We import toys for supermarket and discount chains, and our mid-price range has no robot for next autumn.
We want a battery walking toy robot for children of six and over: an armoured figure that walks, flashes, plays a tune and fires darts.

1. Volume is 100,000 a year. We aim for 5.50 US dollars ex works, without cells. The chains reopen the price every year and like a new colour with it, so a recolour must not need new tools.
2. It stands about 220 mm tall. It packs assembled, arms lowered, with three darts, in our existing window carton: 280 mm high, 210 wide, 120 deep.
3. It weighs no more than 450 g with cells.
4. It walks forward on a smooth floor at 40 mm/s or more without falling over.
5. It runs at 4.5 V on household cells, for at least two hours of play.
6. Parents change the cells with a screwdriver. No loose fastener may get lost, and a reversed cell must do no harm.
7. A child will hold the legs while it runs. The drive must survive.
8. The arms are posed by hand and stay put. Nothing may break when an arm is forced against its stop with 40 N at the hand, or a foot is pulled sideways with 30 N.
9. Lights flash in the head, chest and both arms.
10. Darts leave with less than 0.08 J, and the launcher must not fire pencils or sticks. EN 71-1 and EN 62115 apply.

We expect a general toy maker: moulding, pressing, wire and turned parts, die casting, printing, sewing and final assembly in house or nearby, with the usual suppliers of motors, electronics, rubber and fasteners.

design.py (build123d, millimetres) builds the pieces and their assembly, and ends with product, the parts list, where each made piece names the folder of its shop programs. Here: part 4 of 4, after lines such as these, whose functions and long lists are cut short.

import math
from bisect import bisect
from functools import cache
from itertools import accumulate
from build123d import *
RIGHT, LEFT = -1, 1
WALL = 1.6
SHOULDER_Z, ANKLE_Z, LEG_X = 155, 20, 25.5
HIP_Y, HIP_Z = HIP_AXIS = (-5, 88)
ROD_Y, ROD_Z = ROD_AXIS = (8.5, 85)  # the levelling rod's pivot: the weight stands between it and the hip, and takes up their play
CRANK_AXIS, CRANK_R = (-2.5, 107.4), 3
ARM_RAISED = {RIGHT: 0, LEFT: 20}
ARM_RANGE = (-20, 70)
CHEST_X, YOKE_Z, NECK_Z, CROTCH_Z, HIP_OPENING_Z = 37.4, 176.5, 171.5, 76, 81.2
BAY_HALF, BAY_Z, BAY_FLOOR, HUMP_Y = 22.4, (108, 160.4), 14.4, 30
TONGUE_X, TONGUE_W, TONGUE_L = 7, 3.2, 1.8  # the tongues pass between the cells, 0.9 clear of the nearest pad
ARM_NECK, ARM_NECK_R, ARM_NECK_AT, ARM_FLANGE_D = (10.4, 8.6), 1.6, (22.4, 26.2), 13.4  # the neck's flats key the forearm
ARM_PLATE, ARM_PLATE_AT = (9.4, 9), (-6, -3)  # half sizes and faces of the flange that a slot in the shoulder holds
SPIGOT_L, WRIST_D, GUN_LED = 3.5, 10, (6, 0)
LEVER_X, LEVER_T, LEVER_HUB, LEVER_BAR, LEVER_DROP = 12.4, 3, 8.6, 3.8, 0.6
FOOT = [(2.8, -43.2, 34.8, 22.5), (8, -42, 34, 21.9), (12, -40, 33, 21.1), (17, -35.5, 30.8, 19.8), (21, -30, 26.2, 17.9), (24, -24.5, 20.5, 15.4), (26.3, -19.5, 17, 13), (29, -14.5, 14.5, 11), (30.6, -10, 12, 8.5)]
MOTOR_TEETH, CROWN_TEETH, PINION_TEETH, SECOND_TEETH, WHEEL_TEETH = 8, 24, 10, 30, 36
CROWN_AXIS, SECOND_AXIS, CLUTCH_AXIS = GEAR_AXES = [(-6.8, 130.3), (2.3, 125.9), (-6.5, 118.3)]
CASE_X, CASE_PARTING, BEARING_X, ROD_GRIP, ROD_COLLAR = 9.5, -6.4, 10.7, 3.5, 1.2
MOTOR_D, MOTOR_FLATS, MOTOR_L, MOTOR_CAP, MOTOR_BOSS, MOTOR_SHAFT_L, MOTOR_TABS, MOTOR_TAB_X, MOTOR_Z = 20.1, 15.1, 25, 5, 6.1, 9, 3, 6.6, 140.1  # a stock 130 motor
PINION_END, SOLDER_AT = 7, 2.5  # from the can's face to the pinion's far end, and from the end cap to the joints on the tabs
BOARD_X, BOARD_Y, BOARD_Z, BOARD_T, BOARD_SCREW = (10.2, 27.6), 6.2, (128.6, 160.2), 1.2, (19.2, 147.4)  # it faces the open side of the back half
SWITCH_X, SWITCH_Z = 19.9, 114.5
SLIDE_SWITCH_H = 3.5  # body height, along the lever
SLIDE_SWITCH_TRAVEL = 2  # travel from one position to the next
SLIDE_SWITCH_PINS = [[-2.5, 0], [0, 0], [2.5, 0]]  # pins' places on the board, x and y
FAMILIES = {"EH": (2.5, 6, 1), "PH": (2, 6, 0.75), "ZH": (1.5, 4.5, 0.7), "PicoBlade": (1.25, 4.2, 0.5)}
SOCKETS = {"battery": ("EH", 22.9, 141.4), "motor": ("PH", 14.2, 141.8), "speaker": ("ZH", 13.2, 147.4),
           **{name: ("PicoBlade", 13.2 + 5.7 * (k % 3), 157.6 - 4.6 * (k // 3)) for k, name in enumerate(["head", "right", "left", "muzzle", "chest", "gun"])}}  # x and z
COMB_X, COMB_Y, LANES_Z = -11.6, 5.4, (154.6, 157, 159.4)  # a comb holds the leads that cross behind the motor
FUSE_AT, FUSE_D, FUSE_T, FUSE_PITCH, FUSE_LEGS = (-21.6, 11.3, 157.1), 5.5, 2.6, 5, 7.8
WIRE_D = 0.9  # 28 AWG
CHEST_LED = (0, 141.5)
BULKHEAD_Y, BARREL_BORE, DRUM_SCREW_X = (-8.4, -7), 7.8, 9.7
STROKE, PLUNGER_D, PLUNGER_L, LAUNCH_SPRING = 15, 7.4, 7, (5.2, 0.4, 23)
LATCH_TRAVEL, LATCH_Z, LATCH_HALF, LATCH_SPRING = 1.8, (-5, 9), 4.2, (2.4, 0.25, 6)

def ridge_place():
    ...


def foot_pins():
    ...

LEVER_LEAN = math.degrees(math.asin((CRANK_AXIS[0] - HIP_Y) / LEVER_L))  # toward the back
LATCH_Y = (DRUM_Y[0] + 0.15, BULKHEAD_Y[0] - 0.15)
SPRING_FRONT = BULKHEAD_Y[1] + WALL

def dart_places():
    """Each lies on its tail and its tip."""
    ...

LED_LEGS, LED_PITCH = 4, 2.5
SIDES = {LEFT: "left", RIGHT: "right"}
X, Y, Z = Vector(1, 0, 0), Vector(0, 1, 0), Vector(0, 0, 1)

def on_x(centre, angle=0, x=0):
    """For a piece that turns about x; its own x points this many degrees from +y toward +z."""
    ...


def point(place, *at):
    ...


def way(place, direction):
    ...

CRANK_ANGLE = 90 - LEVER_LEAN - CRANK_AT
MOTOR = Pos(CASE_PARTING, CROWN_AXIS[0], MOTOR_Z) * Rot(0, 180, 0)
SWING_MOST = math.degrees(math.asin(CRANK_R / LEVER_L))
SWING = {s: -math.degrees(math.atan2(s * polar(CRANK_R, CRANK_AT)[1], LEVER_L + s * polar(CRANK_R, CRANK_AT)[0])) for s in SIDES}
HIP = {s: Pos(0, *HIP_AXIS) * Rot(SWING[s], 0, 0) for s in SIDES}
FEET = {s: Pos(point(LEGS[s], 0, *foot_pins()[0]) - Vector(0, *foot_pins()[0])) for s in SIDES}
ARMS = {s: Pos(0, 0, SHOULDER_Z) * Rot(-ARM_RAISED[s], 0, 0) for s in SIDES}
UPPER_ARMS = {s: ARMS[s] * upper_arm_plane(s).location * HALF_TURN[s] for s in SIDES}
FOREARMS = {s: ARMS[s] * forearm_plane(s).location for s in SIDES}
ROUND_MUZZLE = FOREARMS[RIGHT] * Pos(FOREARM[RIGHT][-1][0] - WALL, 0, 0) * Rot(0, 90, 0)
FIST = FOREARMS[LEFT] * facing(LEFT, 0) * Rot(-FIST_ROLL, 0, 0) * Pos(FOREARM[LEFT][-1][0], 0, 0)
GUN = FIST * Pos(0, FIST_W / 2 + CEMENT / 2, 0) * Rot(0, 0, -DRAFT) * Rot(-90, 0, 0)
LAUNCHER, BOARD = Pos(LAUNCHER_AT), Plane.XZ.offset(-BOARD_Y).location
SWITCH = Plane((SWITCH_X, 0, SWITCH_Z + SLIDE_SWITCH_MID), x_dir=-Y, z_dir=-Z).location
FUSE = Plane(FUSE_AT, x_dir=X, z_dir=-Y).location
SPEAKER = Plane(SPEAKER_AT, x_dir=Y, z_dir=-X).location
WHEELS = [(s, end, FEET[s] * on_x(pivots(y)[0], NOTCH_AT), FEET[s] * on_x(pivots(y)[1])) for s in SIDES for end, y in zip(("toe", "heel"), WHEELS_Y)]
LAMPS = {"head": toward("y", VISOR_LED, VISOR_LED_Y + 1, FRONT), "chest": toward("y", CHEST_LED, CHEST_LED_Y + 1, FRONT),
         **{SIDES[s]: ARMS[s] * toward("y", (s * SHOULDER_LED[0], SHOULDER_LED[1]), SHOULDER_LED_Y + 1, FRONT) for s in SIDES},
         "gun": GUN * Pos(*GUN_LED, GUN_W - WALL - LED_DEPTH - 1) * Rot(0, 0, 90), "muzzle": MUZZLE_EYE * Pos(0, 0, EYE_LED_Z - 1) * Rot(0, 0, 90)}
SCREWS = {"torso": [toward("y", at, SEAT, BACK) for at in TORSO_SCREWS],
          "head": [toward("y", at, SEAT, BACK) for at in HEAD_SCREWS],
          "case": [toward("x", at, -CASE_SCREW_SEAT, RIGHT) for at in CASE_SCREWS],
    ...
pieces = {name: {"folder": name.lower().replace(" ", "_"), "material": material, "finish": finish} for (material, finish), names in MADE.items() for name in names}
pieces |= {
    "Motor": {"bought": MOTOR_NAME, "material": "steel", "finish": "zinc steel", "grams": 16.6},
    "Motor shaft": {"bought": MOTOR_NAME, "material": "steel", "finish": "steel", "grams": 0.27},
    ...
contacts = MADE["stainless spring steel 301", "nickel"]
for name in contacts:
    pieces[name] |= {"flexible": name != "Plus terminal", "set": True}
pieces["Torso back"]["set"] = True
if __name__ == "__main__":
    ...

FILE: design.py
    pieces["Dart tip"]["finish"] = "#23272e rubber"

    def copies(*names):
        return [name if "-" in name else f"{name}-1" for name in names]

    numbers = iter(range(1, 100))
    screws = {name: [f"Screw-{next(numbers)}" for _ in places] for name, places in SCREWS.items()}
    lamps = {name: f"LED-{k}" for k, name in enumerate(LAMPS, 1)}
    sides = [(s, side, side.capitalize(), k) for k, (s, side) in enumerate(SIDES.items(), 1)]
    wheels = [(f"{SIDES[s]} {end}", SIDES[s], wheel_place, pawl_place, k) for k, (s, end, wheel_place, pawl_place) in enumerate(WHEELS, 1)]

    bodies = {"torso": ["Torso back-1"],
              "crank": copies("Crankshaft", "Output gear", "Crank disc-1", "Crank disc-2"),
              "clutch": copies("Clutch pinion", "Clutch wheel", "Clutch spring", "Clutch collar"),  # the wheel slips on the pinion when the legs are held
              "second gear": ["Second gear-1"], "crown gear": ["Crown gear-1"],
              "rotor": copies("Motor shaft", "Motor pinion"),
              "plunger": ["Plunger-1"], "latch": ["Latch-1"], "switch": copies("Switch lever", "Switch knob")}
    hands = {LEFT: copies("Fist", "Wrist gun", lamps["gun"]), RIGHT: copies("Round muzzle", "Muzzle eye", "Forearm insert", lamps["muzzle"])}
    for s, side, Side, k in sides:
        bodies[f"{side} arm"] = copies(f"{Side} shoulder back", f"{Side} shoulder front", f"{Side} shoulder lens", lamps[side], f"Upper arm-{k}", f"{Side} forearm top", f"{Side} forearm bottom",
                                       f"Friction ring-{k}", *hands[s], *screws[f"{side} shoulder"], *screws[f"{side} forearm"])
        bodies[f"{side} leg"] = copies(f"{Side} leg lever", f"{Side} leg outer", f"{Side} leg inner", *screws[f"{side} leg"])
        bodies[f"{side} rod"] = [f"Levelling rod-{k}"]
        bodies[f"{side} foot"] = [*(f"{name}-{k}" for name in ("Foot", "Sole", "Ankle pin", "Rod pin")), *screws[f"{side} foot"]]
    for name, *_, k in wheels:
        bodies[f"{name} wheel"] = [f"Wheel-{k}", f"Tyre-{k}", f"Axle-{k}"]
        bodies[f"{name} pawl"] = [f"Pawl-{k}"]

    JOINS = {
        "glue": [*((name, "Torso front") for name in ("Chest panel", "Dot strip", "Rib panel", "Chest window")), ("Visor", "Helmet front"), ("Muzzle eye", "Round muzzle"),
                 ("Forearm insert", "Right forearm top"), ("Fist", "Left forearm top"), ("Fist", "Left forearm bottom"), ("Wrist gun", "Fist"),
                 *((f"{Side} shoulder lens", f"{Side} shoulder front") for _, _, Side, _ in sides),
                 *zip(lamps.values(), ("Visor", "Chest window", "Left shoulder lens", "Right shoulder lens", "Wrist gun", "Muzzle eye"))],
        "press": [("Motor pinion", "Motor shaft"), ("Clutch collar", "Clutch pinion"), ("Output gear", "Crankshaft"), ("Switch knob", "Switch lever"), ("Launcher pin", "Launcher cradle"),
                  *((name, "Gear case") for name in ("Gear shaft-1", "Gear shaft-2", "Crown shaft", "Hip rod", "Rod shaft")),
                  *(pair for k in (1, 2) for pair in ((f"Crank disc-{k}", "Crankshaft"), (f"Ankle pin-{k}", f"Foot-{k}"), (f"Rod pin-{k}", f"Foot-{k}"))),
                  *((f"{name}-{k}", f"Wheel-{k}") for name in ("Axle", "Tyre") for *_, k in wheels)],
        "stake": [*((name, "Torso back") for name in contacts), ("Torso back", "Door nut")],
        "solder": [("Capacitor", "Motor"), ("Fuse", "Plus terminal")],
        "overmould": [(f"Dart tip-{k}", f"Dart-{k}") for k in (1, 2, 3)],
    }
    joins = [[*copies(*pair), how] for how, pairs in JOINS.items() for pair in pairs]

    def hinge(name, on, moves, at, axis=X, **more):
        return {"name": name, "type": "hinge", "on": on, "moves": moves, "at": list(at), "axis": list(axis), **more}

    def slide(name, at, axis, travel, **more):
        return {"name": name, "type": "slide", "on": "torso", "moves": name, "at": list(at), "axis": list(axis), "range": [0, travel], **more}

    joints = [hinge("crank", "torso", "crank", (0, *CRANK_AXIS)), hinge("clutch", "torso", "clutch", (0, *CLUTCH_AXIS)),
              hinge("second gear", "torso", "second gear", (0, *SECOND_AXIS)), hinge("crown gear", "torso", "crown gear", (0, *CROWN_AXIS)),
              hinge("rotor", "torso", "rotor", MOTOR.position, Z),
              slide("plunger", point(LAUNCHER, 0, BULKHEAD_Y[1], 0), Y, STROKE), slide("latch", point(LAUNCHER, 0, sum(LATCH_Y) / 2, 0), -Z, LATCH_TRAVEL),
              slide("switch", (SWITCH_X + SLIDE_SWITCH_H / 2, 0, SWITCH_Z), -Y, SLIDE_SWITCH_TRAVEL, holds_by=copies("Switch lever", "Switch"))]
    stops = [{"joint": joint, "at": at, "between": copies(*pair)} for joint, at, *pair in [
        ("plunger", 0, "Plunger", "Launcher drum"), ("plunger", STROKE, "Plunger", "Launcher cradle"), ("latch", 0, "Latch", "Launcher drum"), ("latch", LATCH_TRAVEL, "Latch", "Launcher drum"),
        ("switch", 0, "Switch lever", "Switch"), ("switch", SLIDE_SWITCH_TRAVEL, "Switch lever", "Switch")]]
    loops = []
    for s, side, Side, k in sides:
        swing, raised = [end - SWING[s] for end in (-SWING_MOST, SWING_MOST)], [end - ARM_RAISED[s] for end in ARM_RANGE]
        joints += [hinge(f"{side} hip", "torso", f"{side} leg", (s * LEG_X, *HIP_AXIS), range=swing),
                   hinge(f"{side} ankle", f"{side} leg", f"{side} foot", point(FEET[s], 0, *foot_pins()[0]), -X, range=swing),
                   hinge(f"{side} rod", "torso", f"{side} rod", (s * LEG_X, *ROD_AXIS), range=swing),
                   hinge(f"{side} shoulder", "torso", f"{side} arm", (s * CHEST_X, 0, SHOULDER_Z), -X, range=raised, holds_by=copies(f"Friction ring-{k}", "Torso back"))]
        stops += [{"joint": f"{side} shoulder", "at": at, "between": copies(f"{Side} shoulder back", half)} for at, half in zip(raised, ("Torso back", "Torso front"))]
        loops += [{"between": [f"{side} leg", "crank"], "type": "slot", "at": list(point(on_x(CRANK_AXIS, CRANK_ANGLE), s * CRANK_R, 0, s * (LEVER_X + LEVER_T / 2))),
                   "axis": list(X), "along": list(way(HIP[s] * Rot(-LEVER_LEAN, 0, 0), Z))},
                  {"between": [f"{side} rod", f"{side} foot"], "at": list(point(FEET[s], 0, *foot_pins()[1])), "axis": list(X)}]
    for name, side, wheel_place, pawl_place, k in wheels:
        joints += [hinge(f"{name} wheel", f"{side} foot", f"{name} wheel", wheel_place.position),
                   hinge(f"{name} pawl", f"{side} foot", f"{name} pawl", pawl_place.position, range=[-12, 2])]

    # 8:24, 10:30, 10:36 and 10:36 make 117:1, so the loaded motor's 9000 rpm turn the crank 77 times a minute: 54 mm/s in steps of 21 mm,
    # less up to 3.7 mm a step until a pawl catches.
    couples = [{"follows": follows, "drive": drive, "ratio": -ratio, "between": copies(*pair)} for follows, drive, ratio, *pair in [
        ("clutch", "crank", WHEEL_TEETH / PINION_TEETH, "Clutch pinion", "Output gear"), ("second gear", "clutch", WHEEL_TEETH / PINION_TEETH, "Second gear", "Clutch wheel"),
        ("crown gear", "second gear", SECOND_TEETH / PINION_TEETH, "Crown gear", "Second gear"), ("rotor", "crown gear", CROWN_TEETH / MOTOR_TEETH, "Motor pinion", "Crown gear")]]
    springs = [{"copy": "Launch spring-1", "from": ["plunger", list(point(LAUNCHER, 0, SPRING_FRONT, 0))], "to": ["torso", list(point(LAUNCHER, 0, SPRING_FRONT + LAUNCH_SPRING[2], 0))]},
               {"copy": "Latch spring-1", "from": ["torso", list(point(LAUNCHER, 0, sum(LATCH_Y) / 2, LATCH_Z[0] - LATCH_SPRING[2]))], "to": ["latch", list(point(LAUNCHER, 0, sum(LATCH_Y) / 2, LATCH_Z[0]))]}]

    LEAD_PITCH = 1.25

    def stations(body, *rows, place=Pos()):
        return [(body, point(place, *row[:3]), way(place, Vector(row[3:]))) for row in rows]

    def lead(colour, route):
        return {"d": WIRE_D, "finish": f"{colour} plastic", "through": [[body, list(at), list(onward.normalized())] for body, at, onward in route]}

    def wires(socket, route, ends):
        """A red and a black lead from a plug on the board, side by side through stations (body, point, heading), each to its own end."""
        family, x, z = SOCKETS[socket]
        pitch, high, _ = FAMILIES[family]
        across, heading = -X * LEAD_PITCH / 2, -Y
        leads = [stations("torso", (x - s * pitch / 2, BOARD_Y - BOARD_T - high, z, 0, -1, 0)) for s in (1, -1)]
        for body, at, onward in route:
            onward = onward.normalized()
            across, heading = across - (heading + onward) * (across.dot(onward) / (1 + heading.dot(onward))), onward
            if abs(onward.Z) < 1e-6:  # they lie flat where they run level
                across = onward.cross(Z) * math.copysign(LEAD_PITCH / 2, onward.cross(Z).dot(across))
            for run, s in zip(leads, (1, -1)):
                run.append((body, at + across * s, heading))
        return [lead(colour, run + end) for run, end, colour in zip(leads, ends, ("red", "black"))]

    def lamp_legs(body, name, first):
        return [stations(body, (s * LED_PITCH / 2, 0, -LED_LEGS, 0, 0, 1), place=LAMPS[name]) for s in (first, -first)]

    def through_comb(lane):
        return stations("torso", (2.4, 7.8, LANES_Z[lane], -1, 0, 0), (COMB_X - 1.5, 7.8, LANES_Z[lane], -1, 0, 0))

    def down_the_arm(side):
        """From the shoulder's hollow through the upper arm."""
        body = f"{SIDES[side]} arm"
        return (stations(body, (side * 39.5, 1.4, 2.2, side, 0, 0.6), (side * 44, 1.4, 6.4, side, 0, 0.2), place=ARMS[side])
                + stations(body, (0, 0.8, ARM_PLATE_AT[0], 0, 0, 1), (0, 0, ARM_NECK_AT[1], 0, 0, 1), place=UPPER_ARMS[side]))

    def shoulder_lamp(side):
        return stations(f"{SIDES[side]} arm", (side * 39.5, -1.6, 2.2, side, 0, 0.6), place=ARMS[side])

    tag_y, (tab_y, tab_z), pin_z = BAY_FLOOR - WALL - 0.7, (CROWN_AXIS[0], MOTOR_Z + MOTOR_L + SOLDER_AT), point(SWITCH, 0, 0, -3.2).Z
    # One rail: three AA cells give 4.5 V and up to 1 A. A 0.5 A resettable fuse is soldered to the plus terminal itself; the slide switch follows, and then the "battery" plug.
    # Motor (0.25 A running, 0.4 A at the clutch's slip): straight from the rail, "motor" plug. Speaker (0.13 A): melody chip on a 3 V regulator, transistor, "speaker" plug.
    # Six self-flashing, colour-changing LEDs (3.2 V, 12 mA each): from the rail through a resistor each, plugs "head", "chest", "left", "right", "gun" and "muzzle", which may change places.
    # The chest lamp's leads have a loop, so that the front half can lie beside the back half while they are plugged in.
    # Each pair of leads ends in a keyed plug that lies inside its socket and isn't drawn
    cables = [
        lead("red", [*stations("torso", (FUSE_LEGS, -FUSE_PITCH / 2, -1, 1, 0, 0), place=FUSE),
                     *stations("torso", (COMB_X + 2, 11.6, LANES_Z[0], 1, 0, 0), (9.4, 11.6, LANES_Z[0], 1, 0, 0), (13.6, 11.4, 150, 0, 0, -1), (13.6, 11.2, 136, 0, 0, -1),
                               (18.6, 8.8, 128, 0.2, -0.4, -1), (SWITCH_X, 3.8, 124, 0, -1, -0.15), (SWITCH_X, 0, pin_z, 0, 0, -1))]),
        *wires("battery", stations("torso", (23.2, -4.8, 137, 0, 0, -1)),
               [stations("torso", (SWITCH_X, SLIDE_SWITCH_PINS[0][0], pin_z + 5, 0, 0, -1), (SWITCH_X, SLIDE_SWITCH_PINS[0][0], pin_z, 0, 0, -1)),
                stations("torso", (23.4, -2.6, 128, 0, 0.6, -1), (22.6, 6, 123.6, -0.3, 1, -0.3), (18.4, 11, 120.8, -1, 0.5, -0.6), (16.1, tag_y, 116.6, 0, 0, -1), (16.1, tag_y, BAY_Z[0] + 1.8, 0, 0, -1))]),
        *wires("motor", stations("torso", (14.2, -7.4, 146.6, 0, -0.2, 1), (12.4, -8, 162, -0.2, 0, 1), (6, tab_y, tab_z + 0.8, -1, 0, 0.1)),
               [stations("torso", (CASE_PARTING + MOTOR_TAB_X + 0.2, tab_y - 0.6, tab_z - 0.1, -1, 0, -0.2)),
                stations("torso", (-7, tab_y + 0.7, tab_z + 1, -1, 0, 0), (CASE_PARTING - MOTOR_TAB_X + 0.2, tab_y + 0.4, tab_z - 0.1, -1, 0, -0.4))]),
        *wires("speaker", stations("torso", (10.6, -3.8, 149.4, -0.8, -0.3, 0.7), (7.4, -1.8, 153.4, -0.1, 0.8, 0.6), (7, 3.2, LANES_Z[0] + 0.1, 0, 1, 0)) + through_comb(0)
               + stations("torso", (-19.2, 3.4, 154.2, -0.4, -1, -0.5)),
               [stations("torso", (s * 1.3, -8.9, -4.35, 0, 1, 0), place=SPEAKER) for s in (-1, 1)]),
        *wires("chest", stations("torso", (19, -7, 153, 0, -1, 0), (19.4, -11.6, 148, 0, 0, -1), (21.6, -11.6, 130, 0, 0, -1), (17, -12.4, 125.4, -1, 0, 0), (12.4, -13.4, 130, 0, 0, 1),
                                 (12, -15.4, 143, -0.1, -0.2, 1), (6.4, -17.8, 149.6, -1, 0, 0)),
               [stations("torso", (s * LED_PITCH / 2, -17.8 - s * 0.6, 145, 0, 0, -1), (s * LED_PITCH / 2, -17.8 - s * 0.6, CHEST_LED[1] + 0.25, 0, 0, -1)) for s in (-1, 1)]),
        *wires("head", stations("torso", (10.8, -3.4, 160.4, -0.5, -0.1, 0.6), (6.8, -0.4, 163, -0.2, 1, 0.2), (6, 5.8, 162.4, -0.8, 1, -0.2), (0.8, 6.8, 163, -0.7, -0.4, 0.5), (-1.6, 3, 166.8, 0.1, -0.6, 1),
                                (0, 1.4, 174.4, 0, 0, 1), (0.4, 0, 188.2, 0.2, -0.3, 1)), lamp_legs("torso", "head", -1)),
        *wires("right", stations("torso", (17.4, -3.4, 157.8, -0.5, -0.7, 0.3), (11.4, -5.6, LANES_Z[2], -1, 0, 0), (7, -1.2, LANES_Z[2], 0, 1, -0.2), (7.2, 3.2, LANES_Z[2], 0, 1, 0)) + through_comb(2)
               + stations("torso", (-22, 3.4, 158.6, -1, -0.5, -0.1), (-32, -1.6, SHOULDER_Z + 1, -1, 0, 0)) + shoulder_lamp(RIGHT), lamp_legs("right arm", "right", -1)),
        *wires("muzzle", stations("torso", (10.4, -2.8, 155.6, -0.7, 0, 0.6), (6.8, 0.6, LANES_Z[1], 0, 1, 0), (6.6, 3.2, LANES_Z[1], 0, 1, 0)) + through_comb(1)
               + stations("torso", (-23, 4.6, 156, -1, -0.5, 0), (-32, 1.6, SHOULDER_Z, -1, 0, 0))
               + down_the_arm(RIGHT) + stations("right arm", (8, 0, 0, 1, 0, -0.2), (36, 0, 0, 1, 0, 0), place=FOREARMS[RIGHT]), lamp_legs("right arm", "muzzle", -1)),
        *wires("left", stations("torso", (28.8, -3, 156.2, 1, 0.1, -0.6), (33.2, -2.8, SHOULDER_Z + 1.2, 1, 0.6, 0.3)) + shoulder_lamp(LEFT), lamp_legs("left arm", "left", 1)),
        *wires("gun", stations("torso", (28.6, -3, 153.2, 1, 0, 0.3), (34, -0.8, SHOULDER_Z - 1.8, 1, 0.8, -0.2)) + down_the_arm(LEFT)
               + stations("left arm", (-17.4, 0, 0.2, 1, 0, 0.3), (0, 0, 0, 1, 0, -0.2), (GUN_LED[0], 6.6, 0, 0, 1, -0.1), place=FIST), lamp_legs("left arm", "gun", 1)),
    ]

    def put(names, direction=None, travel=30):
        names = [names] if isinstance(names, str) else names
        step = {"put": [name if name[0] == "@" else copies(name)[0] for name in names]}
        return step if direction is None else step | {"from": list(direction), "travel": travel}

    def group(name, *steps):
        return {"group": name, "steps": list(steps)}

    order = [
        group("motor", put(["Motor", "Motor shaft"]), put("Motor pinion", -Z, 10), put("Capacitor", Z, 10)),
        group("output", put("Crankshaft"), put("Output gear", X)),
        group("clutch", put("Clutch pinion"), put("Clutch wheel", -X), put("Clutch spring", -X), put("Clutch collar", -X)),
        *(group(f"{name} wheel", put(f"Wheel-{k}"), put(f"Tyre-{k}", -X), put(f"Axle-{k}", X)) for name, *_, k in wheels)]
    for s, side, Side, k in sides:
        order += [group(f"{side} foot", put(f"Sole-{k}"), put(f"@{side} toe wheel", Z), put(f"@{side} heel wheel", Z), put([f"Pawl-{2 * k - 1}", f"Pawl-{2 * k}"], Z), put(f"Foot-{k}", Z, 40),
                        put(screws[f"{side} foot"], -Z, 15), put(f"Levelling rod-{k}", Z), put([f"Rod pin-{k}", f"Ankle pin-{k}"], X * s, 50)),
                  group(f"{side} leg", put(f"{Side} leg outer"), put(f"{Side} leg lever", X * -s), put(f"@{side} foot", X * -s, 60), put(f"{Side} leg inner", X * -s, 60), put(screws[f"{side} leg"], X * -s))]
    order += [
        group("walker", put("Gear case"), put(["Hip rod", "Rod shaft"], X, 45), put(["Gear shaft-1", "Gear shaft-2", "Crown shaft"], -X),
              *(put(name, -X, 40) for name in ("@output", "@clutch", "Second gear", "Crown gear", "@motor")), put("Gear case lid", -X), put(screws["case"], -X, 15),
              put("@left leg", X, 50), put("Crank disc-1", X, 35), put("@right leg", -X, 50), put("Crank disc-2", -X, 35)),
        group("gun", put("Wrist gun"), put(lamps["gun"], way(GUN, -Z), 20)),
        group("muzzle", put("Round muzzle"), put("Muzzle eye", way(ROUND_MUZZLE, -Z), 20), put(lamps["muzzle"], way(ROUND_MUZZLE, -Z), 20))]
    for s, side, Side, k in sides:
        below, behind = way(FOREARMS[s], Z * s), way(ARMS[s], Y)
        first = [put("Forearm insert", way(FOREARMS[s] * ridge_place(), Z), 10), put("@muzzle", below)] * (s == RIGHT)
        last = [put("Fist", way(FIST, X), 10), put("@gun", way(GUN, Z), 10)] * (s == LEFT)
        order += [group(f"{side} forearm", put(f"{Side} forearm top"), *first, put(f"Upper arm-{k}", below), put(f"{Side} forearm bottom", below), put(screws[f"{side} forearm"], below), *last),
                  group(f"{side} shoulder", put(f"{Side} shoulder front"), put(f"{Side} shoulder lens", behind), put(lamps[side], behind)),
                  group(f"{side} arm", put(f"{Side} shoulder back"), put(f"@{side} forearm", -behind, 40), put(f"@{side} shoulder", -behind, 15), put(screws[f"{side} shoulder"], behind),
                        put(f"Friction ring-{k}") | {"in_place": "opened"})]
    order += [
        group("head", put("Helmet front"), put("Visor", Y), put(lamps["head"], Y), put("Helmet back", Y), put(screws["head"], Y)),
        group("cradle", put("Launcher cradle"), put("Launcher pin", -Y, 40)),
        group("launcher", put("Launcher drum"), put("Latch spring", -Y, 10), put("Latch", -Y, 10), put("Launcher face", -Y, 15), put("Plunger", Y), put("Launch spring", Y), put("@cradle", Y, 40),
              put(screws["launcher"], Y, 40)),
        group("switch", put(["Switch", "Switch lever"]), put("Switch knob", X, 10)),
        group("chest", put("Torso front"), put("Chest panel", -Y), put("Dot strip", Y), put("Rib panel", Y), put("Chest window", Y), put(lamps["chest"], Y)),
        *(group(f"dart {k}", put(f"Dart-{k}"), put(f"Dart tip-{k}", way(place, Z), 15)) for k, place in enumerate(dart_places(), 1)),
        put("Torso back"), put("Door nut", -Y, 35), put(contacts, Y), put("Fuse", -Y), put("@switch", -Y), put("@head", -Y, 80),
        put("@walker", -Y, 80), put(screws["walker"], -Y, 40), put("Circuit board", -Y, 40), put(screws["board"], -Y, 40),
        *(put(name, -Y, 80) for name in ([f"Speaker {part}" for part in ("basket", "cone", "gasket", "terminals")], "@left arm", "@right arm", "Shoulder block", "@launcher", "@chest")),
        put(screws["torso"], Y, 40), put(["Cell-1", "Cell-2", "Cell-3"], Y),
        {"put": ["Battery door-1"], "path": [[0, 0, TONGUE_L + 0.2], [0, 15, 0]]}, put("Door screw", Y, 15),
        *(put(f"@dart {k}", Z, 20) for k in (1, 2, 3))]

    product = {
        "name": "Robot Warrior 829, battery walking toy robot", "yearly": 100000, "pieces": pieces, "bodies": bodies, "joins": joins, "joints": joints, "stops": stops, "loops": loops, "couples": couples,
        "followers": [{"joint": f"{name} pawl", "between": [f"Pawl-{k}", f"Wheel-{k}"], "toward": 1} for name, *_, k in wheels],
        "rolls": {"along": [0, -1, 0], "wheels": [[f"{name} wheel", f"Tyre-{k}"] for name, *_, k in wheels]},
        "springs": springs, "cables": cables, "order": order, "beside": [f"{name}-{k}" for name in ("Dart", "Dart tip") for k in (1, 2, 3)],
        # 0.7 mN m at the motor's best efficiency and four meshes of 90%; the clutch slips at the peak.
        "drives": [{"joint": "crank", "by": copies("Motor", "Motor shaft"), "rated": 0.054, "peak": 0.07, "speed": 460}],
        "show": [{"move": {"switch": SLIDE_SWITCH_TRAVEL}, "light": True, "seconds": 0.4},
                 {"move": {"crank": 1440, "roll": 168}, "seconds": 3.1, "steady": True},
                 {"move": {"left shoulder": 45, "right shoulder": 60}, "seconds": 1},
                 {"move": {"plunger": STROKE}, "seconds": 0.4}, {"move": {"latch": LATCH_TRAVEL}, "seconds": 0.2}, {"move": {"plunger": 0}, "seconds": 0.1},
                 {"move": {"latch": 0, "left shoulder": 0, "right shoulder": 0}, "seconds": 0.8}],
        "spec": {"grams": 360, "volts": 4.5, "size": [None, None, 220],
                 "loads": [*({"joint": f"{side} shoulder", "newtons": 40} for side in SIDES.values()),  # a child forces an arm past its stop, or spreads the legs
                           *({"on": f"Foot-{k}", "newtons": 30, "way": list(X * s), "at": list(point(FEET[s], 0, 0, FOOT[1][0]))} for s, *_, k in sides)]},
    }
